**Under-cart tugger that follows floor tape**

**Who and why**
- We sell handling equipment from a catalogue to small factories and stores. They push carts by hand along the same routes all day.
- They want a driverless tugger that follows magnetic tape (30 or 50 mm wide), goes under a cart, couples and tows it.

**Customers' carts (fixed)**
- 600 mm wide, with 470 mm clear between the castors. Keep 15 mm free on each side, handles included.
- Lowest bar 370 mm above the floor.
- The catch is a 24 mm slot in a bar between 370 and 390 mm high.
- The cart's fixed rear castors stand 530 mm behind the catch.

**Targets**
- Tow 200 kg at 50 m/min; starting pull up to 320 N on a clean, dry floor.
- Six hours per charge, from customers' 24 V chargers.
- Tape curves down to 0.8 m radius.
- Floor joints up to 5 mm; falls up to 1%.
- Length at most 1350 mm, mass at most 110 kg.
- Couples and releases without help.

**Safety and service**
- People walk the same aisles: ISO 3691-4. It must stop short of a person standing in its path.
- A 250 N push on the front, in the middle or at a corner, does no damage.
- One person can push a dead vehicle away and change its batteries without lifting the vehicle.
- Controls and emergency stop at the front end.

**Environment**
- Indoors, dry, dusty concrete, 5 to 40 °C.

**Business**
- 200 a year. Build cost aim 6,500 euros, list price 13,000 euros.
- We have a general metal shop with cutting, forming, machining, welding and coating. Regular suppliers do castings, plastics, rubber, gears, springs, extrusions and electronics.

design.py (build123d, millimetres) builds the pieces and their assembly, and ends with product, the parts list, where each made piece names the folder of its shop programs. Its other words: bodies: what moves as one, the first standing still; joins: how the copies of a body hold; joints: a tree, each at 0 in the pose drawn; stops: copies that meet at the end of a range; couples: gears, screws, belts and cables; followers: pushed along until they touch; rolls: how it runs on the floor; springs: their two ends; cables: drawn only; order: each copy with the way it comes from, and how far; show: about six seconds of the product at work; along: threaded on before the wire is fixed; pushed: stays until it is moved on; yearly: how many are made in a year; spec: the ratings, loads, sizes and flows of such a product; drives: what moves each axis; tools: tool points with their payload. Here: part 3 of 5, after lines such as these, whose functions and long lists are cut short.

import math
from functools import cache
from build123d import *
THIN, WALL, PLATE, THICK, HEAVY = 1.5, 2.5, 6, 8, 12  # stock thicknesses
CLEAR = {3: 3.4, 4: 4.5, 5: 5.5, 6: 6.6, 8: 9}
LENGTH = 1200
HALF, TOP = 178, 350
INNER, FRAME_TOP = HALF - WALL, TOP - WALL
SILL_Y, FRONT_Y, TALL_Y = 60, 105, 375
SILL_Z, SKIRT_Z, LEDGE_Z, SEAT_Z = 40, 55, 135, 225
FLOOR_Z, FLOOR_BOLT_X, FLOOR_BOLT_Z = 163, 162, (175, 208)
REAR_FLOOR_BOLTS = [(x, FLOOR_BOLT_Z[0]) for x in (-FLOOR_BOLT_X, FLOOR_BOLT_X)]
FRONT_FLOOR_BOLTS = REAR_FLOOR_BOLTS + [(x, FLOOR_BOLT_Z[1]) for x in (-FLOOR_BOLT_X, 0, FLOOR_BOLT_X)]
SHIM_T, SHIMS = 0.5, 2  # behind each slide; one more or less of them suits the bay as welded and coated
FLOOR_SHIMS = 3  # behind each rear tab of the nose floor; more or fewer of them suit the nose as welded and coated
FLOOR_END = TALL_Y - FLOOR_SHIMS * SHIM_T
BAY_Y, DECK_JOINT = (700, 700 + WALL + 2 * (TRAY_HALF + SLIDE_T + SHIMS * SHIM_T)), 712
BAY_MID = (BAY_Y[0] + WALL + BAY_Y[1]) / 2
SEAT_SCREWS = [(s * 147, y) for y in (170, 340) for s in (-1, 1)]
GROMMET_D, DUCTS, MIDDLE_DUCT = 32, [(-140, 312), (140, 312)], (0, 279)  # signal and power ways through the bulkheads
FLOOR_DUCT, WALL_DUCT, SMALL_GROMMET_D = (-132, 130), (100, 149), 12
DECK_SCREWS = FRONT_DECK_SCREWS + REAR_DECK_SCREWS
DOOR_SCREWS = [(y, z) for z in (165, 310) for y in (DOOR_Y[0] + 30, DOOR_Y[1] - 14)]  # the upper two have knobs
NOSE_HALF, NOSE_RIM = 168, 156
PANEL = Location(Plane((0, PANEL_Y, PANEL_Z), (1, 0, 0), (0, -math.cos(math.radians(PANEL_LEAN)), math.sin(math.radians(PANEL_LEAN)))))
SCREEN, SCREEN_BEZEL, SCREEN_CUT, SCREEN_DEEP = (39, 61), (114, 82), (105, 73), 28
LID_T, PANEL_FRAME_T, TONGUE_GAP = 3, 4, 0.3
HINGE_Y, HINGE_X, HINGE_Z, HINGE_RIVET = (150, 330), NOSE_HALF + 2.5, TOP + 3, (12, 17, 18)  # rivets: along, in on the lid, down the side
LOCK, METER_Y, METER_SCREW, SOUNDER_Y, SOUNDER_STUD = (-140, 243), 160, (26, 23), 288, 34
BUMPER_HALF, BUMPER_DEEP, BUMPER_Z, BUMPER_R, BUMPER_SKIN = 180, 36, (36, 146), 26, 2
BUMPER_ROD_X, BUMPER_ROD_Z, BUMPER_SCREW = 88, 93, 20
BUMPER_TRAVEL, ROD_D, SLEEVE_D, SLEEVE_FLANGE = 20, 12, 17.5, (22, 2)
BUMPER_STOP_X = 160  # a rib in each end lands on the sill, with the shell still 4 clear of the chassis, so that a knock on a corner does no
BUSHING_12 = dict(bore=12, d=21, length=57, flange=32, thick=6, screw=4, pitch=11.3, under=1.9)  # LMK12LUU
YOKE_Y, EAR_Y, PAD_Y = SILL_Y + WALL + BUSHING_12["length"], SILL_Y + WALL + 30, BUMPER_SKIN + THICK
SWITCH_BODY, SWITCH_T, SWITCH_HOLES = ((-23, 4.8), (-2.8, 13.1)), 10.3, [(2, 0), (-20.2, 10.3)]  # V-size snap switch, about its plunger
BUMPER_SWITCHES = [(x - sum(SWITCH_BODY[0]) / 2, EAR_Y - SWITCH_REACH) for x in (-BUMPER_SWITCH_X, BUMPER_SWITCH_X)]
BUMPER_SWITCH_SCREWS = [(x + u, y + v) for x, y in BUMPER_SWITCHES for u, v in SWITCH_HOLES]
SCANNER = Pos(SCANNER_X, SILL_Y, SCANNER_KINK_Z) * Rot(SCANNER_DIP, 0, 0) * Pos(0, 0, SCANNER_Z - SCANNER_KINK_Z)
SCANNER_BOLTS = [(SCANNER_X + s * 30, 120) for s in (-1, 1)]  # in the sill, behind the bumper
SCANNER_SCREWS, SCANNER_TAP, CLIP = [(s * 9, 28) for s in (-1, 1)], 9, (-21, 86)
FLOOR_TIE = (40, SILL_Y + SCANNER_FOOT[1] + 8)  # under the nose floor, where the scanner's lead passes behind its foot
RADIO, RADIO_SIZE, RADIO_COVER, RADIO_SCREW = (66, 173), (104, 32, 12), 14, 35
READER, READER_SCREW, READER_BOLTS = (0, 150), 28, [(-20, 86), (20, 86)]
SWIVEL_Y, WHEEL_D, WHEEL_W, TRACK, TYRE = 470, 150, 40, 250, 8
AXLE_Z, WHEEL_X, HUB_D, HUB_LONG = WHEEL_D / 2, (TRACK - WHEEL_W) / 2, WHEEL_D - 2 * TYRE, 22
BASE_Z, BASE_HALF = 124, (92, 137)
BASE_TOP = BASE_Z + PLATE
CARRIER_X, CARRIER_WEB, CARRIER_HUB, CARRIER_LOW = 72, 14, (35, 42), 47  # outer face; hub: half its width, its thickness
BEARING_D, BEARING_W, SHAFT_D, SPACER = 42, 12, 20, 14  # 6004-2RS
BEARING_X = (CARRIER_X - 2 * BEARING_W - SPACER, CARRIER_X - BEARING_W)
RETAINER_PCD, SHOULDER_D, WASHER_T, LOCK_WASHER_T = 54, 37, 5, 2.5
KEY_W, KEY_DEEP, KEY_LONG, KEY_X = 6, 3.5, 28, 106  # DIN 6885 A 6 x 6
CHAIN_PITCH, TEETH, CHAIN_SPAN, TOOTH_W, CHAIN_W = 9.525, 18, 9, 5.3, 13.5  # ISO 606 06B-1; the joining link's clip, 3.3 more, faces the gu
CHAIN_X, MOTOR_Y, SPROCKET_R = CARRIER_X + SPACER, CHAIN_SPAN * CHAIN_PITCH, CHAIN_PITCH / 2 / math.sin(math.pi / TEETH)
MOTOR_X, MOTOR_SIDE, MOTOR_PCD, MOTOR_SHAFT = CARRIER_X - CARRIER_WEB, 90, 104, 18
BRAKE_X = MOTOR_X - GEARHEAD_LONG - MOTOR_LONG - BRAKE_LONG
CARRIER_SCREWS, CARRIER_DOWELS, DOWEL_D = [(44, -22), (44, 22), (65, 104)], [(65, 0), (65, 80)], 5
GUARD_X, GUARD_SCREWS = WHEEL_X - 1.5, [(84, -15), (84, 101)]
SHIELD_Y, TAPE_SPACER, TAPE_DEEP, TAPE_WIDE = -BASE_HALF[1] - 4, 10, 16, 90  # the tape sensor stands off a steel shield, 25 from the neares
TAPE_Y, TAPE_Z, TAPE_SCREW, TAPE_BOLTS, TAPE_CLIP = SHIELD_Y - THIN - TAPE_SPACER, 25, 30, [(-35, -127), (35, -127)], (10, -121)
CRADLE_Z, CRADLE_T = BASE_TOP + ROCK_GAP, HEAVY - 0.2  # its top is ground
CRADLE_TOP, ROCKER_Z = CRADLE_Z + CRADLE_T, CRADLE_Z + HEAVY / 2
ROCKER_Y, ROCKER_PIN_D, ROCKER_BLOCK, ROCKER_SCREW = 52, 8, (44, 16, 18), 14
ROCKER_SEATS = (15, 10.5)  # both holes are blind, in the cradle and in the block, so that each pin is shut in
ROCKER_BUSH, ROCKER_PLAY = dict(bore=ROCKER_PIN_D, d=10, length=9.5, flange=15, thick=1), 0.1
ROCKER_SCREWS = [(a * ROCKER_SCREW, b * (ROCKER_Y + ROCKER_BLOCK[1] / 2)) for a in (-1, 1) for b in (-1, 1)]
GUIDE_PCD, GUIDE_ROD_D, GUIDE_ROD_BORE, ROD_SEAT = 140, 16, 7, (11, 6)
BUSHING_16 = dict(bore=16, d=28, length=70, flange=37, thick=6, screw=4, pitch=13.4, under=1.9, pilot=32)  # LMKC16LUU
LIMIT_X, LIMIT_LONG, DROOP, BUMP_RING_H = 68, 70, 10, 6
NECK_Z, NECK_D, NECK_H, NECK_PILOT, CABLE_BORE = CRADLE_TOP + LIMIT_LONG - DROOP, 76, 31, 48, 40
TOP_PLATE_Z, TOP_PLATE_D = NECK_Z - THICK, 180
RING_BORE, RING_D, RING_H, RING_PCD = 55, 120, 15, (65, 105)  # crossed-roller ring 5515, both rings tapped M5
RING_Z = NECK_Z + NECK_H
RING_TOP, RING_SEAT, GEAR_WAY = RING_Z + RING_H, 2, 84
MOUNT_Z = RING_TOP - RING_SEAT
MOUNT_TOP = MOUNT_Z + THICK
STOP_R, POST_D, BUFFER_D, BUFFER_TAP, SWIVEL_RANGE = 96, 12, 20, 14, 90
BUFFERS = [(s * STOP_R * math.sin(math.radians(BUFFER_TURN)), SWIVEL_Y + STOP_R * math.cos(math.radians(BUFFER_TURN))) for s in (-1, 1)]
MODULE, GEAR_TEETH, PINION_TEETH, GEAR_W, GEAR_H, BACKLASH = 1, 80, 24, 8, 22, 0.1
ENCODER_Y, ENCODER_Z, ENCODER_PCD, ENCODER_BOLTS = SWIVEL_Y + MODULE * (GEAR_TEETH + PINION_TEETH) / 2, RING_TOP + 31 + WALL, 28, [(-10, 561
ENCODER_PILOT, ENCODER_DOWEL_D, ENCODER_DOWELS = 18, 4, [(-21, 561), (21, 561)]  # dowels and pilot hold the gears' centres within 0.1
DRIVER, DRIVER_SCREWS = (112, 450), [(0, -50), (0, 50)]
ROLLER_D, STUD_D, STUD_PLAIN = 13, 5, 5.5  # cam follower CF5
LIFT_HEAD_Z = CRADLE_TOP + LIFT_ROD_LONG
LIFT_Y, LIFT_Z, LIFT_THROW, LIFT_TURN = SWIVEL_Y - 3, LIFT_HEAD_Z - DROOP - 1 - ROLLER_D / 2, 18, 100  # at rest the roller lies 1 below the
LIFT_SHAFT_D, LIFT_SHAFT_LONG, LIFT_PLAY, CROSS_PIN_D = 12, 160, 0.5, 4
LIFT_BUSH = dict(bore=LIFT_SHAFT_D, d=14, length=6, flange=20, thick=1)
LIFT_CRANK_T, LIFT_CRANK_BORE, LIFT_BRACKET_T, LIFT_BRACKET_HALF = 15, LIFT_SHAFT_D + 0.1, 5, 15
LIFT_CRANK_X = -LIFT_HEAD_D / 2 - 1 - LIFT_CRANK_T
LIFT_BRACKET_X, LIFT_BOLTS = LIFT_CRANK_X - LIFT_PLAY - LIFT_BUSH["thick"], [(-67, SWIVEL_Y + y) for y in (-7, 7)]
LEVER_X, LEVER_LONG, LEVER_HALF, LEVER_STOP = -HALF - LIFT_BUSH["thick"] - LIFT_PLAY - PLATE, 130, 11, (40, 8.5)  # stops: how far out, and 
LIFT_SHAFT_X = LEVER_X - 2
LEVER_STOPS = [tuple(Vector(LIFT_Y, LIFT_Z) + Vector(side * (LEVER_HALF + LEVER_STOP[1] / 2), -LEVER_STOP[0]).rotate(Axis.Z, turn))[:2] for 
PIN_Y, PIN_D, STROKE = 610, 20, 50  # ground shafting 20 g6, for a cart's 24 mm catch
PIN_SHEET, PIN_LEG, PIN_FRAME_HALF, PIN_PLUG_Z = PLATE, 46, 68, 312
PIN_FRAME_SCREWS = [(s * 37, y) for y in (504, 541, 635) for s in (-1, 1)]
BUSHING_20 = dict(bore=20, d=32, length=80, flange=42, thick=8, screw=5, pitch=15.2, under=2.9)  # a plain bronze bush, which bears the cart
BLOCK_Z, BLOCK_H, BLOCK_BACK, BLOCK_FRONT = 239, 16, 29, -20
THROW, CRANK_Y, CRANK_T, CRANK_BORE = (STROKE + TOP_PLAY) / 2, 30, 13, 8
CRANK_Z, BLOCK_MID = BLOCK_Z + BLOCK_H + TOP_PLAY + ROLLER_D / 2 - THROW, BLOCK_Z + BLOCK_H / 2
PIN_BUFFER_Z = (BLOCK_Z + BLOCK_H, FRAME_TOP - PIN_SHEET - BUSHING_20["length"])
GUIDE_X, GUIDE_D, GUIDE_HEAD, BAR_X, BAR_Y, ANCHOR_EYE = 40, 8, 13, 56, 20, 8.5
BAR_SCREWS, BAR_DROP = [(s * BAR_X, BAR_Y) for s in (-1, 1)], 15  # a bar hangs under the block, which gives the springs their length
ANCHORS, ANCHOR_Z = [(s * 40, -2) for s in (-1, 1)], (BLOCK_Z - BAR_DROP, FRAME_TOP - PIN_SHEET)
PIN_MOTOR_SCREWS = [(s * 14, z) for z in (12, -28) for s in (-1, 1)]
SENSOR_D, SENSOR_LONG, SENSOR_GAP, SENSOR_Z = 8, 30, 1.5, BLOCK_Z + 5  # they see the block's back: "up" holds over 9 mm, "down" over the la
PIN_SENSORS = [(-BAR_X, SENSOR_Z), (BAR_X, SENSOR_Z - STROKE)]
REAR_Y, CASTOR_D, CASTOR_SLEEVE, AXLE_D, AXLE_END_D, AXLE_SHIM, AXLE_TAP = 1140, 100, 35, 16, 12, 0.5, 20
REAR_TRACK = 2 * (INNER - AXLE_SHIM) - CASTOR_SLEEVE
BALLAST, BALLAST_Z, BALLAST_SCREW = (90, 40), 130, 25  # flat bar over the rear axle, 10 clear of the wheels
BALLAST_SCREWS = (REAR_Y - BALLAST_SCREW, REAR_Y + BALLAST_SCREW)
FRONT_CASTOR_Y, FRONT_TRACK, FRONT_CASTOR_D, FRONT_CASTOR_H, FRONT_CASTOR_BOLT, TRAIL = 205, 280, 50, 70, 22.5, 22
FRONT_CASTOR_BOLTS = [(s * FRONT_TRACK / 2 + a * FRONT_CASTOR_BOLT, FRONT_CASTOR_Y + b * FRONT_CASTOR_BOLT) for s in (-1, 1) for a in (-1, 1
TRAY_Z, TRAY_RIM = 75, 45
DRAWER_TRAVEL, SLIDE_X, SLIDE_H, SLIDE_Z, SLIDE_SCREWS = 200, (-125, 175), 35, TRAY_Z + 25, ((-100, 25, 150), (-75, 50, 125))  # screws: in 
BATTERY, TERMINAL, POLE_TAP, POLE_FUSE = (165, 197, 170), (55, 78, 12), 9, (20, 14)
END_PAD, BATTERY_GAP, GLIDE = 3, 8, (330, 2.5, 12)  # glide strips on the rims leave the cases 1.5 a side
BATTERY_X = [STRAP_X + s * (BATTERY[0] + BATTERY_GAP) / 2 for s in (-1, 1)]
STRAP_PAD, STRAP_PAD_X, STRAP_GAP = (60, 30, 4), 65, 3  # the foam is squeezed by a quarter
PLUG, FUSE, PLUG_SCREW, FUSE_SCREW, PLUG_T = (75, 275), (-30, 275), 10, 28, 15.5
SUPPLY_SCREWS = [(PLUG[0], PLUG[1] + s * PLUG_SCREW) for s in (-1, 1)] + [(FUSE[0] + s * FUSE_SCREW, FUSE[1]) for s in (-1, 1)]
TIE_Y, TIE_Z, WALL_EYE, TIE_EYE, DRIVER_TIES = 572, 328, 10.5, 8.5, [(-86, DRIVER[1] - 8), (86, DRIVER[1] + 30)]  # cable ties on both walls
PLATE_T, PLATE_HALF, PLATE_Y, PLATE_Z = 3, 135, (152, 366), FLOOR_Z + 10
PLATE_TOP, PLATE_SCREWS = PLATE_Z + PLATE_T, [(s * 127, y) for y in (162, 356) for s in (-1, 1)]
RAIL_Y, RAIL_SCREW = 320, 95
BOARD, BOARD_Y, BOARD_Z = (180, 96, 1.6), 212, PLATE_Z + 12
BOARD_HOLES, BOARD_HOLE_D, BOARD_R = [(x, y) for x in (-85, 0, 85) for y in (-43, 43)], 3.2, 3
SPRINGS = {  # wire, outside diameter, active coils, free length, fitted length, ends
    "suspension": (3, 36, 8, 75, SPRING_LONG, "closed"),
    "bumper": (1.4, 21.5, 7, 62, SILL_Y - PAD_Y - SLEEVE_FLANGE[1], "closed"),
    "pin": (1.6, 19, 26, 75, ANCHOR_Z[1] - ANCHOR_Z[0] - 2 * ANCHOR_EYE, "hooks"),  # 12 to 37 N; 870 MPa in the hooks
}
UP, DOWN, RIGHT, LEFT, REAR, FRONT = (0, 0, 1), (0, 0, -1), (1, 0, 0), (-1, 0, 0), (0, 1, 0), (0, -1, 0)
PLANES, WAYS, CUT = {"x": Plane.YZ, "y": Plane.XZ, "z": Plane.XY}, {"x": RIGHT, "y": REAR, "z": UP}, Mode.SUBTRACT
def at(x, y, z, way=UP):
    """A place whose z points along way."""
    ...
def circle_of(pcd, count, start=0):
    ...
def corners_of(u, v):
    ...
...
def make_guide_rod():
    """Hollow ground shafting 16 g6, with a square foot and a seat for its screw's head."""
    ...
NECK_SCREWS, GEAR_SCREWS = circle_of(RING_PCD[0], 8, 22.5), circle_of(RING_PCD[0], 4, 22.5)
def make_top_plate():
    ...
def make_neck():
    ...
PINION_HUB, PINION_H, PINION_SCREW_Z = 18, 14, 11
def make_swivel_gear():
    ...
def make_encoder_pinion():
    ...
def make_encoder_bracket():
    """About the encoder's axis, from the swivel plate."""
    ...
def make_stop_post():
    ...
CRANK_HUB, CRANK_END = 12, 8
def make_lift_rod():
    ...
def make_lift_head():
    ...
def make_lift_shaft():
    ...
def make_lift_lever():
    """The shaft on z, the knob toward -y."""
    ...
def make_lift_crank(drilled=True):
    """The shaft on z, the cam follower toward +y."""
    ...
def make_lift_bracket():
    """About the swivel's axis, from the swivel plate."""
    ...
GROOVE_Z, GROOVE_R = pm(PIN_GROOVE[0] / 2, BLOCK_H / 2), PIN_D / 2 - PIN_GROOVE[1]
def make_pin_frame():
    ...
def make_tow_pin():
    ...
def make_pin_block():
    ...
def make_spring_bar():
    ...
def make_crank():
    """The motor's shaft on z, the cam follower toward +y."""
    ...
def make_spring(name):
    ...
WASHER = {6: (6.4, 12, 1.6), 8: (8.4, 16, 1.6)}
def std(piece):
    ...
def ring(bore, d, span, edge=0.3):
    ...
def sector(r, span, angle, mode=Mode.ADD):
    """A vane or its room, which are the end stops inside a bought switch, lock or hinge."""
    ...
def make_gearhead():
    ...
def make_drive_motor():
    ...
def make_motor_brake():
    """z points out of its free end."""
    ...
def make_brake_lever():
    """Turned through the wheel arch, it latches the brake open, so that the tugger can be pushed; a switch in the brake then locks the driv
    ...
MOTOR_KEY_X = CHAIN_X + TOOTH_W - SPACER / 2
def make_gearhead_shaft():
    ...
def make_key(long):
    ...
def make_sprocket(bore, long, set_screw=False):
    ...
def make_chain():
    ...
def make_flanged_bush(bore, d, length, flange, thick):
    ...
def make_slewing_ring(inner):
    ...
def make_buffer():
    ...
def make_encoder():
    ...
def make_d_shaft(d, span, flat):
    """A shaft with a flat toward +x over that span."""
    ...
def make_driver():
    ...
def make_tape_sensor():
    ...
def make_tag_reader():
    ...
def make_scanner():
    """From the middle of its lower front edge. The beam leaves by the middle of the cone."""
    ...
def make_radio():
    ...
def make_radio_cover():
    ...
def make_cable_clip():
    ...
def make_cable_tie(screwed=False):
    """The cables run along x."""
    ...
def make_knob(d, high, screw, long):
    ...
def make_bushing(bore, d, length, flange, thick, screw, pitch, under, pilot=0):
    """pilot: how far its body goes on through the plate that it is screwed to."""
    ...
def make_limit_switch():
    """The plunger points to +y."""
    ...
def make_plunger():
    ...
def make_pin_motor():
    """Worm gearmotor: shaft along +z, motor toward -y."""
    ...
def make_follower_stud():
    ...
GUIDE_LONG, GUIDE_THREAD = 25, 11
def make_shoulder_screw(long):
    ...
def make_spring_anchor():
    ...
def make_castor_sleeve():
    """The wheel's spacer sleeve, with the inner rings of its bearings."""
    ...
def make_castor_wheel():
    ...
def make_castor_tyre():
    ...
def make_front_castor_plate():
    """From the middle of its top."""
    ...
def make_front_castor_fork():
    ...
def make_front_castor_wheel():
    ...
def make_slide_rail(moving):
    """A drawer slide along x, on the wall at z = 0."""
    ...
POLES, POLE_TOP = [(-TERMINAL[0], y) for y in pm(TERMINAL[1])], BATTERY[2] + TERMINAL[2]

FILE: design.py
def make_battery():
    with BuildPart() as p:
        prism("z", rect(pm(BATTERY[0] / 2), pm(BATTERY[1] / 2), 6), (0, BATTERY[2]))
        rounds("z", POLES, 18, (BATTERY[2], POLE_TOP))
        holes("z", POLES, 6, (POLE_TOP - POLE_TAP, POLE_TOP))
    return p.part


def make_plug_half(fixed):
    """Keyed plug halves along x, on the wall at z = 0."""
    with BuildPart() as p:
        prism("x", rect(pm(18), (0, PLUG_T), 2), (-16, 32) if fixed else (-56, -16))
        prism("x", [(-14, 3), (14, 3), (14, 13), (-10, 13), (-14, 9)], (-16, -6), CUT if fixed else Mode.ADD)
        if fixed:
            holes("z", [(0, y) for y in pm(PLUG_SCREW)], CLEAR[4], (0, PLUG_T))
    return p.part


def make_fuse_holder():
    with BuildPart() as p:
        prism("z", rect(pm(35), pm(13), 4), (0, PLUG_T))
        prism("z", rect(pm(22), pm(11), 2), (PLUG_T, 20))
        holes("z", [(x, 0) for x in pm(FUSE_SCREW)], CLEAR[4], (0, PLUG_T))
    return p.part


def make_din_rail():  # IEC 60715 TH 35 x 7.5
    with BuildPart() as p:
        prism("x", mirrored([(13.5, 0), (13.5, 6.5), (17.5, 6.5), (17.5, 7.5), (12.5, 7.5), (12.5, 1)]), pm(125))
        holes("z", [(x, 0) for x in pm(RAIL_SCREW)], CLEAR[4], (0, 1))
    return p.part


PROTECTORS = {"Drive protector": 20, "Control protector": 5, "Pin protector": 1.5}  # amperes
# name: width, height of the terminals, whole height, depth
RAIL_UNITS = {"Converter": (32, 60, 95, 84), "Safety relay": (22.5, 65, 100, 84), "Contactor": (45, 55, 80, 84), **dict.fromkeys(PROTECTORS, (17.5, 50, 72, 84)),
              "Terminal block": (30, 40, 48, 84), "Brake suppressor": (5.2, 40, 48, 54)}
RAIL_ROW = ["Converter", "Safety relay", "Contactor", "Contactor", *PROTECTORS, "Terminal block", "Brake suppressor"]
RAIL_AT = [-115 + sum(RAIL_UNITS[n][0] + 0.5 for n in RAIL_ROW[:k]) + RAIL_UNITS[name][0] / 2 for k, name in enumerate(RAIL_ROW)]


def rail_places(name):
    return [x for x, n in zip(RAIL_AT, RAIL_ROW) if n == name]


def make_rail_unit(name):
    wide, shoulder, high, deep = RAIL_UNITS[name]
    with BuildPart() as p:
        prism("x", mirrored([(deep / 2, 4), (deep / 2, shoulder), (22, shoulder), (22, high)]), pm(wide / 2))
        prism("x", mirrored([(16.7, 4), (16.7, 6.5), (17.5, 6.5), (17.5, 7.5)]), pm(wide / 2), CUT)
    return p.part


def make_grommet(hole, sheet):
    r, lip = hole / 2, min(hole / 8, 3)
    with BuildPart() as p:
        turned([(r - 2, -2), (r + lip, -2, 1), (r + lip, 0), (r, 0), (r, sheet), (r + lip, sheet), (r + lip, sheet + 2, 1), (r - 2, sheet + 2)])
    return p.part


# ---------------------------------------------------------------- on panel, lid and sides
BLOCK_DEEP = 42


def barrel(d, deep):
    """The threaded neck of a panel part, and its contacts behind."""
    turned([(0, 0), (d / 2, 0), (d / 2, -12), (d / 2 - 1, -12), (d / 2 - 1, -deep), (0, -deep)])


def make_panel_nut(d, outside):
    with BuildPart() as p:
        turned(sleeve(d, outside, (0, 4), 0.3))
    return p.part


def make_button_body():
    with BuildPart() as p:
        barrel(22, BLOCK_DEEP)
        turned([(0, 0), (15, 0), (15, 6), (14, 8), (11.8, 8), (11.8, 4), (0, 4)])
    return p.part


def make_button_cap(high, edge):
    with BuildPart() as p:
        turned([(0, 4), (11.75, 4), (11.75, high, edge), (0, high)])
    return p.part


def make_black_button():
    with BuildPart() as p:
        add([make_button_body(), make_button_cap(9, 1)])
    return p.part


def make_selector():
    with BuildPart() as p:
        add(make_button_body())
        turned(rect((0, 11.75), (4, 10)))
        prism("x", [(-11, 10), (11, 10), (10, 20, 3), (-10, 20, 3)], pm(3))
    return p.part


STOP_TRAVEL = 4


def make_stop_body():
    with BuildPart() as p:
        barrel(22, BLOCK_DEEP)
        turned([(0, 0), (26, 0), (26, 2, 1), (15, 2), (15, 14), (0, 14)])
        turned([(0, 8 - STOP_TRAVEL), (10.1, 8 - STOP_TRAVEL), (10.1, 11), (8.1, 11), (8.1, 14), (0, 14)], CUT)
    return p.part


def make_stop_head():
    with BuildPart() as p:
        turned([(0, 8), (10, 8), (10, 11), (8, 11), (8, 14 + STOP_TRAVEL), (20, 14 + STOP_TRAVEL), (20, 29, 5), (8, 31.5), (0, 31.5)])
    return p.part


def make_screen():
    with BuildPart() as p:
        prism("z", rect(pm(SCREEN_BEZEL[0] / 2), pm(SCREEN_BEZEL[1] / 2), 3), (0, 4))
        chamfer(p.edges().group_by(Axis.Z)[-1], 1.2)
        prism("z", rect(pm(46), pm(27, 2)), (2.8, 3.4), CUT)
        prism("z", rect(pm(45), pm(26, 2)), (3.4, 4), CUT)
        prism("z", rect(pm(SCREEN_CUT[0] / 2 - 0.5), pm(SCREEN_CUT[1] / 2 - 0.5), 2), (-SCREEN_DEEP, 0))
        holes("z", [(x, 0) for x in pm(15)], 4, (-SCREEN_DEEP, 9 - SCREEN_DEEP))
    return p.part


def make_pane(us, vs, span):
    with BuildPart() as p:
        prism("z", rect(us, vs), span)
    return p.part


def make_meter():
    with BuildPart() as p:
        prism("z", rect(pm(31), pm(28), 2), (0, 3))
        prism("z", rect(pm(22.5), pm(24)), (1.7, 2.5), CUT)
        prism("z", rect(pm(21.5), pm(23)), (2.5, 3), CUT)
        prism("z", rect(pm(20.5), pm(17.5), 2), (-22, 0))
        holes("z", corners_of(*METER_SCREW), CLEAR[3], (0, 3))
    return p.part


def make_sounder():
    with BuildPart() as p:
        prism("z", rect(pm(SOUNDER_STUD + 6), pm(8), 6), (-2, 0))
        turned([(0, -20), (18, -20), (29, -8), (29, 0), (0, 0)])
        turned([(0, -7), (8, -7), (26, 0), (0, 0)], CUT)
        holes("z", [(x, 0) for x in pm(SOUNDER_STUD)], CLEAR[3], (-2, 0))
    return p.part


def make_lock_body():
    with BuildPart() as p:
        turned([(3.55, -12), (6, -12), (6, 0), (8.5, 0), (7.5, 2.5), (3.55, 2.5)])
        sector(5.2, (-6.1, -1.9), 180, CUT)
    return p.part


def make_lock_plug():
    with BuildPart() as p:
        rounds("z", [(0, 0)], 7, (-13, 2.5))
        sector(5.1, (-6, -2), 90)
        prism("z", rect(pm(2.4), pm(2.4)), (-15, -13))
        prism("z", rect(pm(0.7), pm(4)), (1, 2.5), CUT)
        holes("z", [(0, 0)], 3, (-15, -7))
    return p.part


def make_lock_tongue():
    catch = -LID_T - WALL - TONGUE_GAP
    with BuildPart() as p:
        folded("y", [(7, -13), (-11, -13), (-11, catch), (-22.5, catch)], 2, pm(7), 1)
        prism("z", rect(pm(2.45), pm(2.45)), (-15, -13), CUT)
    return p.part


LID_OPEN = 110

def make_hinge_leaf(moving):
    """z is the pin; +x is outward and +y up."""
    side, lid = NOSE_HALF - HINGE_X, TOP - HINGE_Z
    with BuildPart() as p:
        if moving:
            prism("z", rect((-23, -3.2), (lid, lid + THIN)), pm(20))
            prism("z", rect((-4, 0), (lid, lid + THIN)), pm(8))
            rounds("z", [(0, 0)], 6, pm(8))
            holes("z", [(0, 0)], 2.5, pm(8))
            sector(2.4, pm(4.1), 60 + LID_OPEN, CUT)
            holes("y", [(-HINGE_RIVET[1], z) for z in pm(HINGE_RIVET[0])], 3.1, (lid, 0))
        else:
            prism("z", rect((side, side + THIN), (-25, -3.3)), pm(20))
            for s in (-1, 1):
                prism("z", rect((side, side + THIN), (-4, 0)), (s * 8.1, s * 20))
                rounds("z", [(0, 0)], 6, (s * 8.1, s * 20))
            rounds("z", [(0, 0)], 2.4, pm(9))
            sector(2.35, pm(4), 60)
            holes("x", [(-HINGE_RIVET[2], z) for z in pm(HINGE_RIVET[0])], 3.1, (side, 0))
    return p.part


def make_key_switch():
    with BuildPart() as p:
        barrel(12, 24)
        turned([(0, 0), (8, 0), (7, 3), (0, 3)])
    return p.part


def make_switch_key():
    with BuildPart() as p:
        prism("x", [(-4, 3), (4, 3), (4, 7), (11, 9, 4), (11, 24, 8), (-11, 24, 8), (-11, 9, 4), (-4, 7)], pm(1.2))
        holes("x", [(0, 17)], 9, pm(2))
    return p.part


def make_main_switch():
    with BuildPart() as p:
        turned([(0, -14), (11, -14), (11, 0), (16, 0), (16, 6), (13, 9), (6.05, 9), (6.05, -2), (0, -2)])
        sector(9.6, (1.9, 6.1), 180, CUT)
    return p.part


def make_main_switch_lever():
    with BuildPart() as p:
        rounds("z", [(0, 0)], 12, (-2, 22))
        sector(9.5, (2, 6), 90)
        prism("x", [(-7, 13, 3), (-7, 23, 3), (22, 40, 4), (28, 31, 4), (7, 13)], pm(5))
    return p.part


def make_switch_block():
    with BuildPart() as p:
        prism("z", rect(pm(24), pm(24), 6), (-45, 0))
        holes("z", [(0, 0)], 22, (-14, 0))
    return p.part


def make_charge_socket():
    with BuildPart() as p:
        barrel(22, 28)
        turned([(0, 0), (15, 0), (15, 4, 1), (0, 4)])
        turned(rect((8, 9.5), (-8, 4)), CUT)
        holes("z", circle_of(9, 3, 90), 2.5, (-8, 4))  # plus, minus and pilot; sunk, for they are live
    return p.part


# ================================================================ assembly
SWIVEL = Pos(0, SWIVEL_Y, 0)
UNITS = [SWIVEL * Rot(0, 0, turn) * Pos(0, 0, AXLE_Z) * Plane.YZ.location for turn in (0, 180)]  # right and left drive unit: z is the wheel's axis, outward
PIN, BAY, LID = Pos(0, PIN_Y, 0), Pos(0, BAY_MID, 0), Pos(0, 0, TOP)
PIN_BACK = PIN_LEG + PIN_SHEET
PINION = Pos(0, ENCODER_Y, RING_TOP + GEAR_H - GEAR_W) * Rot(0, 0, 180 / PINION_TEETH)
HINGES = [at(HINGE_X, y, HINGE_Z, FRONT) for y in HINGE_Y]
BAY_WALL = BAY_Y[0] + WALL
PLUGS = [at(PLUG[0], BAY_WALL, PLUG[1], REAR) * Rot(0, 0, 180), PIN * at(0, PIN_BACK, PIN_PLUG_Z, REAR)]  # of the batteries and of the pin unit
BUSHING_SCREWS = [q for x in pm(BUMPER_ROD_X) for q in about((x, BUMPER_ROD_Z), corners_of(BUSHING_12["pitch"], BUSHING_12["pitch"]))]
SWITCHES = {f"{side} bumper switch": Pos(*place, LEDGE_Z - WALL - SWITCH_T) for side, place in zip(("left", "right"), BUMPER_SWITCHES)}
ROCKERS = [SWIVEL * Rot(0, 0, turn) for turn in (0, 180)]  # rear and front pivot
SLIDE_WALLS = [at(0, BAY_WALL, SLIDE_Z, REAR), at(0, BAY_Y[1], SLIDE_Z, FRONT)]
SLIDES = [wall * Pos(0, 0, SHIMS * SHIM_T) for wall in SLIDE_WALLS]
LIFT = at(0, LIFT_Y, LIFT_Z, RIGHT)  # z is the lift's shaft, toward the right
LIFT_CRANK = LIFT * Pos(0, 0, LIFT_CRANK_X) * Rot(0, 0, -90)
FOLLOWERS = [PIN * at(0, CRANK_Y, CRANK_Z + THROW, FRONT), LIFT_CRANK * Pos(0, LIFT_THROW, LIFT_CRANK_T)]  # of the tow pin and of the drive lift
FLOOR_BOLTS = [((x, FRONT_Y, z), FRONT) for x, z in FRONT_FLOOR_BOLTS] + [((x, TALL_Y + WALL, z), REAR) for x, z in REAR_FLOOR_BOLTS]
FLOOR_NUTS = [((x, FRONT_Y + WALL + THIN, z), REAR) for x, z in FRONT_FLOOR_BOLTS] + [((x, FLOOR_END - THIN, z), FRONT) for x, z in REAR_FLOOR_BOLTS]
POLE_X, POLE_Z = (BATTERY_X[0] + TERMINAL[0], BATTERY_X[1] - TERMINAL[0]), TRAY_Z + WALL + POLE_TOP


def on_panel(place, out=0, way=UP):
    return PANEL * at(*place, out, way)


if __name__ == "__main__":
    bay_bulkhead, shim, battery, cap, pad, bumper_rod = make_bay_bulkhead(), make_slide_shim(), make_battery(), make_bumper_cap(), make_bumper_pad(), make_bumper_rod()
    carrier, shaft, shaft_spacer, bearing_spacer, retainer, end_washer = make_wheel_carrier(), make_wheel_shaft(), make_shaft_spacer(), make_bearing_spacer(), make_bearing_retainer(), make_end_washer()
    hub, tyre, guard, guide_rod, rocker_block = make_wheel_hub(), make_drive_tyre(), make_chain_guard(), make_guide_rod(), make_rocker_block()
    guide_bushing, rocker_bush, limit_screw, bump_ring = make_bushing(**BUSHING_16), make_flanged_bush(**ROCKER_BUSH), make_shoulder_screw(LIMIT_LONG), ring(GUIDE_ROD_D - 0.5, 28, (0, BUMP_RING_H))
    brake_lever, sensor_spacer, pin_sensor = make_brake_lever(), ring(CLEAR[4], 12, (0, TAPE_SPACER)), ring(0, SENSOR_D, (0, SENSOR_LONG))
    front_plate, front_fork, front_wheel = make_front_castor_plate(), make_front_castor_fork(), make_front_castor_wheel()
    outer_rail, inner_rail, stop_sleeve, nut_plate = make_slide_rail(False), make_slide_rail(True), make_stop_sleeve(), make_nut_plate()
    gearhead, motor, brake, motor_shaft, chain = make_gearhead(), make_drive_motor(), make_motor_brake(), make_gearhead_shaft(), make_chain()
    wheel_sprocket, motor_sprocket, wheel_key, motor_key = make_sprocket(SHAFT_D, WHEEL_X - CHAIN_X), make_sprocket(MOTOR_SHAFT, SPACER, True), make_key(KEY_LONG), make_key(SPACER)
    inner_ring, outer_ring, small_bushing = ring(SHAFT_D, 27, (0, BEARING_W)), ring(27.6, BEARING_D, (0, BEARING_W)), make_bushing(**BUSHING_12)
    switch, plunger, lock_washer = make_limit_switch(), make_plunger(), ring(8.7, 13.5, (0, LOCK_WASHER_T))
    battery_pad, strap_pad = make_pane(pm(END_PAD / 2), pm(60), (10, 40)), make_pane(pm(STRAP_PAD[0] / 2), pm(STRAP_PAD[1] / 2), (-STRAP_PAD[2], 0))
    bumper_stop, lift_bush, stud, roller = make_bumper_stop(), make_flanged_bush(**LIFT_BUSH), make_follower_stud(), ring(6.6, ROLLER_D, (0.6, 9.4))
    glide, floor_shim = make_pane(pm(GLIDE[0] / 2), pm(GLIDE[1] / 2), (0, GLIDE[2])), ring(6.1, 12, (0, SHIM_T), 0.1)
    axle_shim, bar_spacer, door_knob = ring(10, 16, (0, AXLE_SHIM), 0.1), ring(CLEAR[4], 10, (0, BAR_DROP)), make_knob(20, 14, 5, 8)
    socket_half, plug_half, clip, tie = make_plug_half(True), make_plug_half(False), make_cable_clip(), make_cable_tie()
    spring = {name: make_spring(name) for name in SPRINGS}
    rail_unit = {name: make_rail_unit(name) for name in RAIL_UNITS}
    buffer, driver, guide_screw, anchor, castor_sleeve, castor, castor_tyre = make_buffer(), make_driver(), make_shoulder_screw(GUIDE_LONG), make_spring_anchor(), make_castor_sleeve(), make_castor_wheel(), make_castor_tyre()
    grommet, button, black_button, selector, lens, flat_cap = make_grommet(GROMMET_D, WALL), make_button_body(), make_black_button(), make_selector(), make_button_cap(14, 5), make_button_cap(9, 1)
    ring_nut, small_nut, fixed_leaf, moving_leaf = make_panel_nut(22, 28), make_panel_nut(12, 17), make_hinge_leaf(False), make_hinge_leaf(True)
    assembly = Compound(children=[
        # chassis
        Pos() * make_left_side(),  # Left side-1
        Pos() * make_right_side(),  # Right side-1
        Pos() * make_front_wall(),  # Front wall-1
        Pos() * make_nose_bulkhead(),  # Nose bulkhead-1
        *[Pos(0, y, 0) * bay_bulkhead for y in BAY_Y],  # Bay bulkhead
        Pos(0, LENGTH, 0) * make_tail_plate(),  # Tail plate-1
        Pos(0, 0, MOUNT_Z) * make_swivel_plate(),  # Swivel plate-1
        BAY * Pos(0, 0, SKIRT_Z) * make_bay_floor(),  # Bay floor-1
        Pos(0, FRONT_CASTOR_Y, FRONT_CASTOR_H) * make_castor_beam(),  # Castor beam-1
        Pos(0, 0, FRAME_TOP) * make_front_deck(),  # Front deck-1
        Pos(0, 0, FRAME_TOP) * make_rear_deck(),  # Rear deck-1
        *[at(x, y, TOP) * std("Deck screw") for x, y in DECK_SCREWS],  # Deck screw
        *[at(x, y, FRAME_TOP - WALL, DOWN) * std("Deck nut") for x, y in DECK_SCREWS],  # Deck nut
        *[at(x, y, SEAT_Z - WALL, DOWN) * std("Seat nut") for x, y in SEAT_SCREWS],  # Seat nut
        *[at(INNER, y, z, LEFT) * std("Door nut") for y, z in DOOR_SCREWS],  # Door nut
        *[at(x, SILL_Y, z, FRONT) * std("Bushing nut") for x, z in BUSHING_SCREWS],  # Bushing nut
        *[at(x, SILL_Y + WALL, z, REAR) * std("Bracket nut") for x, z in SCANNER_BOLTS],  # Bracket nut
        at(*CLIP, LEDGE_Z - WALL, DOWN) * std("Clip nut"),  # Clip nut-1
        *[at(x, BAY_Y[0], z, FRONT) * std("Plug nut") for x, z in SUPPLY_SCREWS],  # Plug nut
        *[s * at(x, 0, -WALL, DOWN) * std("Slide nut") for s in SLIDE_WALLS for x in SLIDE_SCREWS[0]],  # Slide nut
        at(-INNER, TIE_Y, TIE_Z, RIGHT) * tie,  # Cable tie-1
        at(INNER, TIE_Y, TIE_Z, LEFT) * make_cable_tie(screwed=True),  # Wall tie-1
        at(HALF, TIE_Y, TIE_Z, RIGHT) * std("Tie screw"),  # Tie screw-1
        *[at(x, y + WALL, z, FRONT) * grommet for (x, z), y in zip([*DUCTS, MIDDLE_DUCT, DUCTS[1], DUCTS[1]], [TALL_Y] * 3 + list(BAY_Y))],  # Grommet
        at(*FLOOR_DUCT, FLOOR_Z) * make_grommet(GROMMET_D, THIN),  # Floor grommet-1
        at(WALL_DUCT[0], FRONT_Y, WALL_DUCT[1], REAR) * make_grommet(SMALL_GROMMET_D, WALL),  # Wall grommet-1
        # castors
        *[Pos(x, FRONT_CASTOR_Y, FRONT_CASTOR_H) * front_plate for x in pm(FRONT_TRACK / 2)],  # Front castor plate
        *[Pos(x, FRONT_CASTOR_Y, FRONT_CASTOR_H) * front_fork for x in pm(FRONT_TRACK / 2)],  # Front castor fork
        *[at(x, FRONT_CASTOR_Y + TRAIL, FRONT_CASTOR_D / 2, RIGHT) * front_wheel for x in pm(FRONT_TRACK / 2)],  # Front castor wheel
        *[at(x, y, FRONT_CASTOR_H - 3, DOWN) * std("Front castor bolt") for x, y in FRONT_CASTOR_BOLTS],  # Front castor bolt
        at(0, REAR_Y, CASTOR_D / 2, RIGHT) * make_rear_axle(),  # Rear axle-1
        *[at(x, REAR_Y, CASTOR_D / 2, RIGHT) * castor_sleeve for x in pm(REAR_TRACK / 2)],  # Castor sleeve
        *[at(x, REAR_Y, CASTOR_D / 2, RIGHT) * castor for x in pm(REAR_TRACK / 2)],  # Castor wheel
        *[at(x, REAR_Y, CASTOR_D / 2, RIGHT) * castor_tyre for x in pm(REAR_TRACK / 2)],  # Castor tyre
        *[at(x, REAR_Y, CASTOR_D / 2, way) * axle_shim for x, way in zip(pm(INNER), (RIGHT, LEFT))],  # Axle shim
        *[at(x, REAR_Y, CASTOR_D / 2, way) * std("Castor bolt") for x, way in zip(pm(HALF), (LEFT, RIGHT))],  # Castor bolt
        Pos(0, REAR_Y, BALLAST_Z) * make_ballast_bar(),  # Ballast bar-1
        *[at(x, y, BALLAST_Z, way) * axle_shim for x, way in zip(pm(INNER), (RIGHT, LEFT)) for y in BALLAST_SCREWS],  # Axle shim
        *[at(x, y, BALLAST_Z, way) * std("Ballast screw") for x, way in zip(pm(HALF), (LEFT, RIGHT)) for y in BALLAST_SCREWS],  # Ballast screw
        # drive units
        *[u * Pos(0, 0, CARRIER_X) * carrier for u in UNITS],  # Wheel carrier
        *[u * Pos(0, 0, x) * outer_ring for u in UNITS for x in BEARING_X],  # Bearing outer ring
        *[u * Pos(0, 0, x) * inner_ring for u in UNITS for x in BEARING_X],  # Bearing inner ring
        *[u * Pos(0, 0, BEARING_X[0] + BEARING_W) * bearing_spacer for u in UNITS],  # Bearing spacer
        *[u * Pos(0, 0, x + BEARING_W) * shaft_spacer for u in UNITS for x in BEARING_X],  # Shaft spacer
        *[u * Pos(0, 0, CARRIER_X) * retainer for u in UNITS],  # Bearing retainer
        *[u * Pos(a, b, CARRIER_X + WALL) * std("Retainer screw") for u in UNITS for a, b in circle_of(RETAINER_PCD, 4, 45)],  # Retainer screw
        *[u * Pos(0, 0, BEARING_X[0]) * shaft for u in UNITS],  # Wheel shaft
        *[u * Pos(SHAFT_D / 2 - KEY_DEEP, 0, KEY_X) * wheel_key for u in UNITS],  # Wheel key
        *[u * Pos(0, 0, CHAIN_X) * wheel_sprocket for u in UNITS],  # Wheel sprocket
        *[u * Pos(0, 0, WHEEL_X) * hub for u in UNITS],  # Wheel hub
        *[u * Pos(0, 0, WHEEL_X) * tyre for u in UNITS],  # Drive tyre
        *[u * Pos(0, 0, WHEEL_X + HUB_LONG) * end_washer for u in UNITS],  # End washer
        *[u * Pos(0, 0, WHEEL_X + HUB_LONG + WASHER_T) * lock_washer for u in UNITS],  # Lock washer
        *[u * Pos(0, 0, WHEEL_X + HUB_LONG + WASHER_T + LOCK_WASHER_T) * std("Wheel bolt") for u in UNITS],  # Wheel bolt
        *[u * Pos(MOTOR_Y, 0, MOTOR_X) * gearhead for u in UNITS],  # Gearhead
        *[u * Pos(MOTOR_Y, 0, MOTOR_X) * motor for u in UNITS],  # Drive motor
        *[u * at(MOTOR_Y, 0, BRAKE_X, DOWN) * brake for u in UNITS],  # Motor brake
        *[u * at(MOTOR_Y, 0, BRAKE_X, DOWN) * brake_lever for u in UNITS],  # Brake lever
        *[u * Pos(MOTOR_Y, 0, MOTOR_X) * motor_shaft for u in UNITS],  # Gearhead shaft
        *[u * Pos(a, b, CARRIER_X) * std("Motor washer") for u in UNITS for a, b in MOTOR_BOLTS],  # Motor washer
        *[u * Pos(a, b, CARRIER_X + WASHER[8][2]) * std("Motor bolt") for u in UNITS for a, b in MOTOR_BOLTS],  # Motor bolt
        *[u * Pos(MOTOR_Y + MOTOR_SHAFT / 2 - KEY_DEEP, 0, MOTOR_KEY_X) * motor_key for u in UNITS],  # Motor key
        *[u * at(MOTOR_Y, 0, CHAIN_X + TOOTH_W, DOWN) * motor_sprocket for u in UNITS],  # Motor sprocket
        *[u * at(MOTOR_Y, MOTOR_SHAFT / 2 + 8, CHAIN_X + (TOOTH_W - SPACER) / 2, REAR) * std("Sprocket screw") for u in UNITS],  # Sprocket screw
        *[u * Pos(0, 0, CHAIN_X) * chain for u in UNITS],  # Chain
        *[u * Pos(0, 0, GUARD_X) * guard for u in UNITS],  # Chain guard
        *[SWIVEL * at(x, y, BASE_TOP + THIN) * std("Guard screw") for x, y in both_ends(GUARD_SCREWS)],  # Guard screw
        # base plate, suspension and swivel
        SWIVEL * Pos(0, 0, BASE_Z) * make_base_plate(),  # Base plate-1
        *[SWIVEL * at(x, y, BASE_TOP) * std("Carrier screw") for x, y in both_ends(CARRIER_SCREWS)],  # Carrier screw
        *[SWIVEL * at(x, y, BASE_Z - DOWEL_DEEP) * std("Carrier dowel") for x, y in both_ends(CARRIER_DOWELS)],  # Carrier dowel
        SWIVEL * make_sensor_bracket(),  # Sensor bracket-1
        *[SWIVEL * at(x, y, BASE_TOP + THIN) * std("Sensor bracket screw") for x, y in TAPE_BOLTS],  # Sensor bracket screw
        SWIVEL * Pos(0, TAPE_Y, TAPE_Z) * make_tape_sensor(),  # Tape sensor-1
        *[SWIVEL * at(x, TAPE_Y, TAPE_Z + 15, REAR) * sensor_spacer for x in pm(TAPE_SCREW)],  # Sensor spacer
        *[SWIVEL * at(x, TAPE_Y - TAPE_DEEP, TAPE_Z + 15, FRONT) * std("Tape sensor screw") for x in pm(TAPE_SCREW)],  # Tape sensor screw
        *[SWIVEL * at(x, SHIELD_Y, TAPE_Z + 15, REAR) * std("Tape sensor nut") for x in pm(TAPE_SCREW)],  # Tape sensor nut
        SWIVEL * Pos(*TAPE_CLIP, BASE_TOP + THIN) * Rot(0, 0, 90) * clip,  # Lead clip-1
        SWIVEL * at(*TAPE_CLIP, BASE_TOP + THIN + 1.5) * std("Lead clip screw"),  # Lead clip screw-1
        *[r * Pos(0, ROCKER_Y, BASE_TOP) * rocker_block for r in ROCKERS],  # Rocker block
        *[r * at(0, ROCKER_Y, ROCKER_Z, REAR) * rocker_bush for r in ROCKERS],  # Rocker bush
        *[SWIVEL * at(x, y, BASE_TOP + ROCKER_BLOCK[2]) * std("Rocker screw") for x, y in ROCKER_SCREWS],  # Rocker screw
        SWIVEL * Pos(0, 0, CRADLE_Z) * make_cradle(),  # Cradle-1
        *[r * at(0, CRADLE_NOTCH[1] - ROCKER_SEATS[0], ROCKER_Z, REAR) * std("Rocker pin") for r in ROCKERS],  # Rocker pin
        *[SWIVEL * Pos(x, y, CRADLE_TOP) * guide_rod for x, y in RODS],  # Guide rod
        *[SWIVEL * Pos(x, y, CRADLE_TOP + ROD_LONG - ROD_SEAT[1]) * std("Rod screw") for x, y in RODS],  # Rod screw
        *[SWIVEL * Pos(x, y, CRADLE_TOP) * bump_ring for x, y in RODS],  # Bump ring
        *[SWIVEL * Pos(x, 0, CRADLE_TOP) * limit_screw for x in pm(LIMIT_X)],  # Limit screw
        *[SWIVEL * Pos(x, y, CRADLE_TOP) * spring["suspension"] for x, y in RODS],  # Suspension spring
        *[SWIVEL * at(x, y, TOP_PLATE_Z, DOWN) * Rot(0, 0, 45) * guide_bushing for x, y in RODS],  # Guide bushing
        *[SWIVEL * at(x, y, TOP_PLATE_Z - BUSHING_16["under"], DOWN) * std("Guide screw") for x, y in GUIDE_SCREWS],  # Guide screw
        SWIVEL * Pos(0, 0, TOP_PLATE_Z) * make_top_plate(),  # Top plate-1
        SWIVEL * Pos(0, 0, NECK_Z) * make_neck(),  # Neck-1
        *[SWIVEL * at(x, y, TOP_PLATE_Z, DOWN) * std("Neck screw") for x, y in NECK_SCREWS],  # Neck screw
        SWIVEL * Pos(0, STOP_R, NECK_Z) * make_stop_post(),  # Stop post-1
        SWIVEL * at(0, STOP_R, TOP_PLATE_Z, DOWN) * std("Post screw"),  # Post screw-1
        *[Pos(x, y, MOUNT_Z) * buffer for x, y in BUFFERS],  # Buffer
        *[at(x, y, MOUNT_TOP) * std("Buffer screw") for x, y in BUFFERS],  # Buffer screw
        SWIVEL * Pos(0, 0, RING_Z) * make_slewing_ring(True),  # Slewing inner ring-1
        SWIVEL * Pos(0, 0, RING_Z) * make_slewing_ring(False),  # Slewing outer ring-1
        *[SWIVEL * at(x, y, MOUNT_TOP) * std("Ring screw") for x, y in circle_of(RING_PCD[1], 8, 22.5)],  # Ring screw
        SWIVEL * Pos(0, 0, RING_TOP) * make_swivel_gear(),  # Swivel gear-1
        *[SWIVEL * at(x, y, RING_TOP + GEAR_H) * std("Gear screw") for x, y in GEAR_SCREWS],  # Gear screw
        Pos(0, ENCODER_Y, MOUNT_TOP) * make_encoder_bracket(),  # Encoder bracket-1
        *[at(x, y, MOUNT_TOP + WALL) * std("Encoder bracket screw") for x, y in ENCODER_BOLTS],  # Encoder bracket screw
        *[at(x, y, MOUNT_TOP + WALL, DOWN) * std("Bracket dowel") for x, y in ENCODER_DOWELS],  # Bracket dowel
        Pos(0, ENCODER_Y, ENCODER_Z) * make_encoder(),  # Encoder-1
        *[at(x, ENCODER_Y + y, ENCODER_Z - WALL, DOWN) * std("Encoder screw") for x, y in circle_of(ENCODER_PCD, 3, 270)],  # Encoder screw
        PINION * make_d_shaft(6, (0, ENCODER_Z + 10 - PINION.position.Z), (0, PINION_H)),  # Encoder shaft-1
        PINION * make_encoder_pinion(),  # Encoder pinion-1
        PINION * at(8.5, 0, PINION_SCREW_Z, RIGHT) * std("Pinion screw"),  # Pinion screw-1
        *[Pos(x, DRIVER[1], MOUNT_TOP) * driver for x in pm(DRIVER[0])],  # Motor driver
        *[at(x, y, MOUNT_TOP + 3) * std("Driver screw") for x, y in DRIVER_BOLTS],  # Driver screw
        *[at(x, y, MOUNT_TOP + 30) * tie for x, y in DRIVER_TIES],  # Cable tie
        # drive lift
        SWIVEL * Pos(0, 0, CRADLE_TOP) * make_lift_rod(),  # Lift rod-1
        SWIVEL * at(0, 0, CRADLE_Z, DOWN) * std("Lift rod screw"),  # Lift rod screw-1
        SWIVEL * Pos(0, 0, LIFT_HEAD_Z) * make_lift_head(),  # Lift head-1
        SWIVEL * at(0, 0, LIFT_HEAD_Z + THICK) * std("Lift head screw"),  # Lift head screw-1
        SWIVEL * Pos(0, 0, MOUNT_TOP) * make_lift_bracket(),  # Lift bracket-1
        *[at(x, y, MOUNT_TOP + LIFT_BRACKET_T) * std("Lift bracket screw") for x, y in LIFT_BOLTS],  # Lift bracket screw
        *[at(x, LIFT_Y, LIFT_Z, way) * lift_bush for x, way in ((-HALF, RIGHT), (LIFT_BRACKET_X, LEFT))],  # Lift bush
        LIFT * Pos(0, 0, LIFT_SHAFT_X) * Rot(0, 0, -90) * make_lift_shaft(),  # Lift shaft-1

        LIFT * Pos(0, 0, LEVER_X) * make_lift_lever(),  # Lift lever-1
        LIFT * at(0, -LEVER_LONG, LEVER_X, DOWN) * make_knob(20, 22, 6, PLATE),  # Lever knob-1
        *[at(-HALF, y, z, LEFT) * std("Lever stop") for y, z in LEVER_STOPS],  # Lever stop
        *[at(-INNER, y, z, RIGHT) * std("Lever stop nut") for y, z in LEVER_STOPS],  # Lever stop nut
        LIFT_CRANK * make_lift_crank(),  # Lift crank-1
        LIFT_CRANK * at(0, 0, LIFT_CRANK_T / 2, RIGHT) * ring(2.4, CROSS_PIN_D, pm(CRANK_HUB)),  # Cross pin-1
        # tow pin unit
        PIN * make_pin_frame(),  # Pin frame-1
        *[at(x, y, TOP) * std("Pin frame screw") for x, y in PIN_FRAME_SCREWS],  # Pin frame screw
        PIN * at(0, 0, FRAME_TOP - PIN_SHEET, DOWN) * make_bushing(**BUSHING_20),  # Pin bushing-1
        *[PIN * at(x, y, FRAME_TOP - PIN_SHEET - BUSHING_20["under"], DOWN) * std("Pin bushing screw") for x, y in corners_of(BUSHING_20["pitch"], BUSHING_20["pitch"])],  # Pin bushing screw
        PIN * ring(PIN_D, 28, (FRAME_TOP - PIN_SHEET, FRAME_TOP)),  # Wiper-1
        PIN * Pos(0, 0, BLOCK_Z) * make_tow_pin(),  # Tow pin-1
        PIN * Pos(0, 0, BLOCK_Z) * make_pin_block(),  # Pin block-1
        PIN * ring(PIN_D - 0.5, BUSHING_20["d"], PIN_BUFFER_Z),  # Pin buffer-1
        PIN * at(0, -GROOVE_R - 12, BLOCK_MID, FRONT) * std("Pin set screw"),  # Pin set screw-1
        *[PIN * at(x, BLOCK_BACK, BLOCK_MID, REAR) * guide_screw for x in pm(GUIDE_X)],  # Shoulder screw
        *[PIN * Pos(x, y, ANCHOR_Z[0]) * bar_spacer for x, y in BAR_SCREWS],  # Bar spacer
        PIN * Pos(0, 0, ANCHOR_Z[0]) * make_spring_bar(),  # Spring bar-1
        *[PIN * at(x, y, ANCHOR_Z[0] - PLATE, DOWN) * std("Bar screw") for x, y in BAR_SCREWS],  # Bar screw
        *[PIN * at(x, y, z, way) * anchor for z, way in zip(ANCHOR_Z, (UP, DOWN)) for x, y in ANCHORS],  # Spring anchor
        *[PIN * Pos(x, y, ANCHOR_Z[0] + ANCHOR_EYE) * spring["pin"] for x, y in ANCHORS],  # Pin spring
        PIN * at(0, PIN_BACK, CRANK_Z, FRONT) * make_pin_motor(),  # Pin motor-1
        PIN * at(0, PIN_BACK, CRANK_Z, FRONT) * Rot(0, 0, -90) * make_d_shaft(CRANK_BORE, (-15, PIN_BACK - CRANK_Y), (6, 25)),  # Pin motor shaft-1
        *[PIN * at(x, PIN_LEG, CRANK_Z + z, FRONT) * std("Pin motor screw") for x, z in PIN_MOTOR_SCREWS],  # Pin motor screw
        PIN * at(0, CRANK_Y + CRANK_T, CRANK_Z, FRONT) * make_crank(),  # Crank-1
        PIN * at(0, CRANK_Y + CRANK_T / 2, CRANK_Z - CRANK_BORE / 2 - 7.5, DOWN) * std("Crank screw"),  # Crank screw-1
        *[place * stud for place in FOLLOWERS],  # Follower stud
        *[place * roller for place in FOLLOWERS],  # Follower roller
        *[PIN * at(x, BLOCK_BACK + SENSOR_GAP, z, REAR) * pin_sensor for x, z in PIN_SENSORS],  # Pin sensor
        *[PIN * at(x, y, z, way) * std("Sensor nut") for y, way in ((PIN_LEG, FRONT), (PIN_BACK, REAR)) for x, z in PIN_SENSORS],  # Sensor nut
        PLUGS[1] * socket_half,  # Pin unit socket-1
        PLUGS[1] * plug_half,  # Pin unit plug-1
        # bumper
        Pos() * make_bumper_face(),  # Bumper face-1
        *[Pos(0, 0, z) * Rot(0, turn, 0) * cap for z, turn in ((BUMPER_Z[1] - PLATE, 0), (BUMPER_Z[0] + PLATE, 180))],  # Bumper cap
        *[Pos(x, 0, 0) * bumper_stop for x in pm(BUMPER_STOP_X)],  # Bumper stop
        *[at(x, BUMPER_SKIN, BUMPER_ROD_Z, FRONT) * pad for x in pm(BUMPER_ROD_X)],  # Bumper pad
        *[at(x, BUMPER_SKIN, BUMPER_ROD_Z, FRONT) * std("Pad screw") for x in pm(BUMPER_ROD_X)],  # Pad screw
        *[at(x, 0, z, FRONT) * std("Bumper screw") for x in pm(BUMPER_ROD_X) for z in pm(BUMPER_SCREW, BUMPER_ROD_Z)],  # Bumper screw
        *[at(x, PAD_Y, BUMPER_ROD_Z, REAR) * bumper_rod for x in pm(BUMPER_ROD_X)],  # Bumper rod
        *[at(x, PAD_Y, BUMPER_ROD_Z, REAR) * stop_sleeve for x in pm(BUMPER_ROD_X)],  # Stop sleeve
        *[at(x, PAD_Y + SLEEVE_FLANGE[1], BUMPER_ROD_Z, REAR) * spring["bumper"] for x in pm(BUMPER_ROD_X)],  # Bumper spring
        *[at(x, SILL_Y + WALL, BUMPER_ROD_Z, REAR) * small_bushing for x in pm(BUMPER_ROD_X)],  # Bumper bushing
        *[at(x, SILL_Y + WALL + BUSHING_12["under"], z, REAR) * std("Bushing screw") for x, z in BUSHING_SCREWS],  # Bushing screw
        Pos(0, YOKE_Y, BUMPER_ROD_Z) * make_bumper_yoke(),  # Bumper yoke-1
        *[at(x, YOKE_Y + WALL, BUMPER_ROD_Z, REAR) * std("Yoke screw") for x in pm(BUMPER_ROD_X)],  # Yoke screw
        *[place * switch for place in SWITCHES.values()],  # Limit switch
        *[place * plunger for place in SWITCHES.values()],  # Switch plunger
        *[at(x, y, LEDGE_Z) * std("Switch screw") for x, y in BUMPER_SWITCH_SCREWS],  # Switch screw
        *[place * nut_plate for place in SWITCHES.values()],  # Nut plate
        # front sensors
        Pos() * make_scanner_bracket(),  # Scanner bracket-1
        *[at(x, SILL_Y - WALL, z, FRONT) * std("Bracket bolt") for x, z in SCANNER_BOLTS],  # Bracket bolt
        SCANNER * make_scanner(),  # Scanner-1
        *[SCANNER * at(x, -WALL, z, FRONT) * std("Scanner screw") for x, z in SCANNER_SCREWS],  # Scanner screw
        Pos(*CLIP, LEDGE_Z) * clip,  # Cable clip-1
        at(*CLIP, LEDGE_Z + 1.5) * std("Clip screw"),  # Clip screw-1
        Pos(RADIO[0], FRONT_Y, RADIO[1]) * make_radio(),  # Radio-1
        Pos(RADIO[0], FRONT_Y - RADIO_SIZE[2], RADIO[1]) * make_radio_cover(),  # Radio cover-1
        *[at(x, FRONT_Y + WALL, RADIO[1], REAR) * std("Radio screw") for x in pm(RADIO_SCREW, RADIO[0])],  # Radio screw
        Pos(*READER, SILL_Z + WALL) * make_reader_bracket(),  # Reader bracket-1
        Pos(*READER, SILL_Z + WALL) * make_tag_reader(),  # Tag reader-1
        *[at(x, READER[1], SILL_Z + WALL + PLATE_T) * std("Reader screw") for x in pm(READER_SCREW, READER[0])],  # Reader screw
        *[at(x, y, SILL_Z, DOWN) * std("Reader screw") for x, y in READER_BOLTS],  # Reader screw
        *[at(x, y, SILL_Z + WALL + PLATE_T) * std("Reader nut") for x, y in READER_BOLTS],  # Reader nut
        # electrics in the nose
        Pos(0, 0, FLOOR_Z) * make_nose_floor(),  # Nose floor-1
        at(*FLOOR_TIE, FLOOR_Z, DOWN) * tie,  # Cable tie-4
        *[at(*place, way) * std("Floor nut") for place, way in FLOOR_NUTS],  # Floor nut
        *[at(x, FLOOR_END + k * SHIM_T, z, REAR) * floor_shim for k in range(FLOOR_SHIMS) for x, z in REAR_FLOOR_BOLTS],  # Floor shim
        *[at(*place, way) * std("Floor washer") for place, way in FLOOR_BOLTS],  # Floor washer
        *[at(*place, way) * Pos(0, 0, WASHER[6][2]) * std("Floor bolt") for place, way in FLOOR_BOLTS],  # Floor bolt
        *[at(x, y, FLOOR_Z) * std("Plate standoff") for x, y in PLATE_SCREWS],  # Plate standoff
        Pos(0, 0, PLATE_Z) * make_electrical_plate(),  # Electrical plate-1
        *[at(x, y, PLATE_TOP) * std("Plate screw") for x, y in PLATE_SCREWS],  # Plate screw
        *[at(x, BOARD_Y + y, PLATE_Z) * std("Board standoff") for x, y in BOARD_HOLES],  # Board standoff
        Pos(0, BOARD_Y, BOARD_Z) * make_control_board(),  # Control board-1
        *[at(x, BOARD_Y + y, BOARD_Z + BOARD[2]) * std("Board screw") for x, y in BOARD_HOLES],  # Board screw
        Pos(0, RAIL_Y, PLATE_TOP) * make_din_rail(),  # DIN rail-1
        *[at(x, RAIL_Y, PLATE_TOP + 1) * std("Rail screw") for x in pm(RAIL_SCREW)],  # Rail screw
        *[at(x, RAIL_Y, PLATE_Z, DOWN) * std("Rail nut") for x in pm(RAIL_SCREW)],  # Rail nut
        *[Pos(x, RAIL_Y, PLATE_TOP) * rail_unit["Converter"] for x in rail_places("Converter")],  # Converter
        *[Pos(x, RAIL_Y, PLATE_TOP) * rail_unit["Safety relay"] for x in rail_places("Safety relay")],  # Safety relay
        *[Pos(x, RAIL_Y, PLATE_TOP) * rail_unit["Contactor"] for x in rail_places("Contactor")],  # Contactor
        *[Pos(x, RAIL_Y, PLATE_TOP) * rail_unit["Drive protector"] for x in rail_places("Drive protector")],  # Drive protector
        *[Pos(x, RAIL_Y, PLATE_TOP) * rail_unit["Control protector"] for x in rail_places("Control protector")],  # Control protector
        *[Pos(x, RAIL_Y, PLATE_TOP) * rail_unit["Pin protector"] for x in rail_places("Pin protector")],  # Pin protector
        *[Pos(x, RAIL_Y, PLATE_TOP) * rail_unit["Terminal block"] for x in rail_places("Terminal block")],  # Terminal block
        *[Pos(x, RAIL_Y, PLATE_TOP) * rail_unit["Brake suppressor"] for x in rail_places("Brake suppressor")],  # Brake suppressor
        # nose cover and panel
        Pos() * make_left_nose_side(),  # Left nose side-1
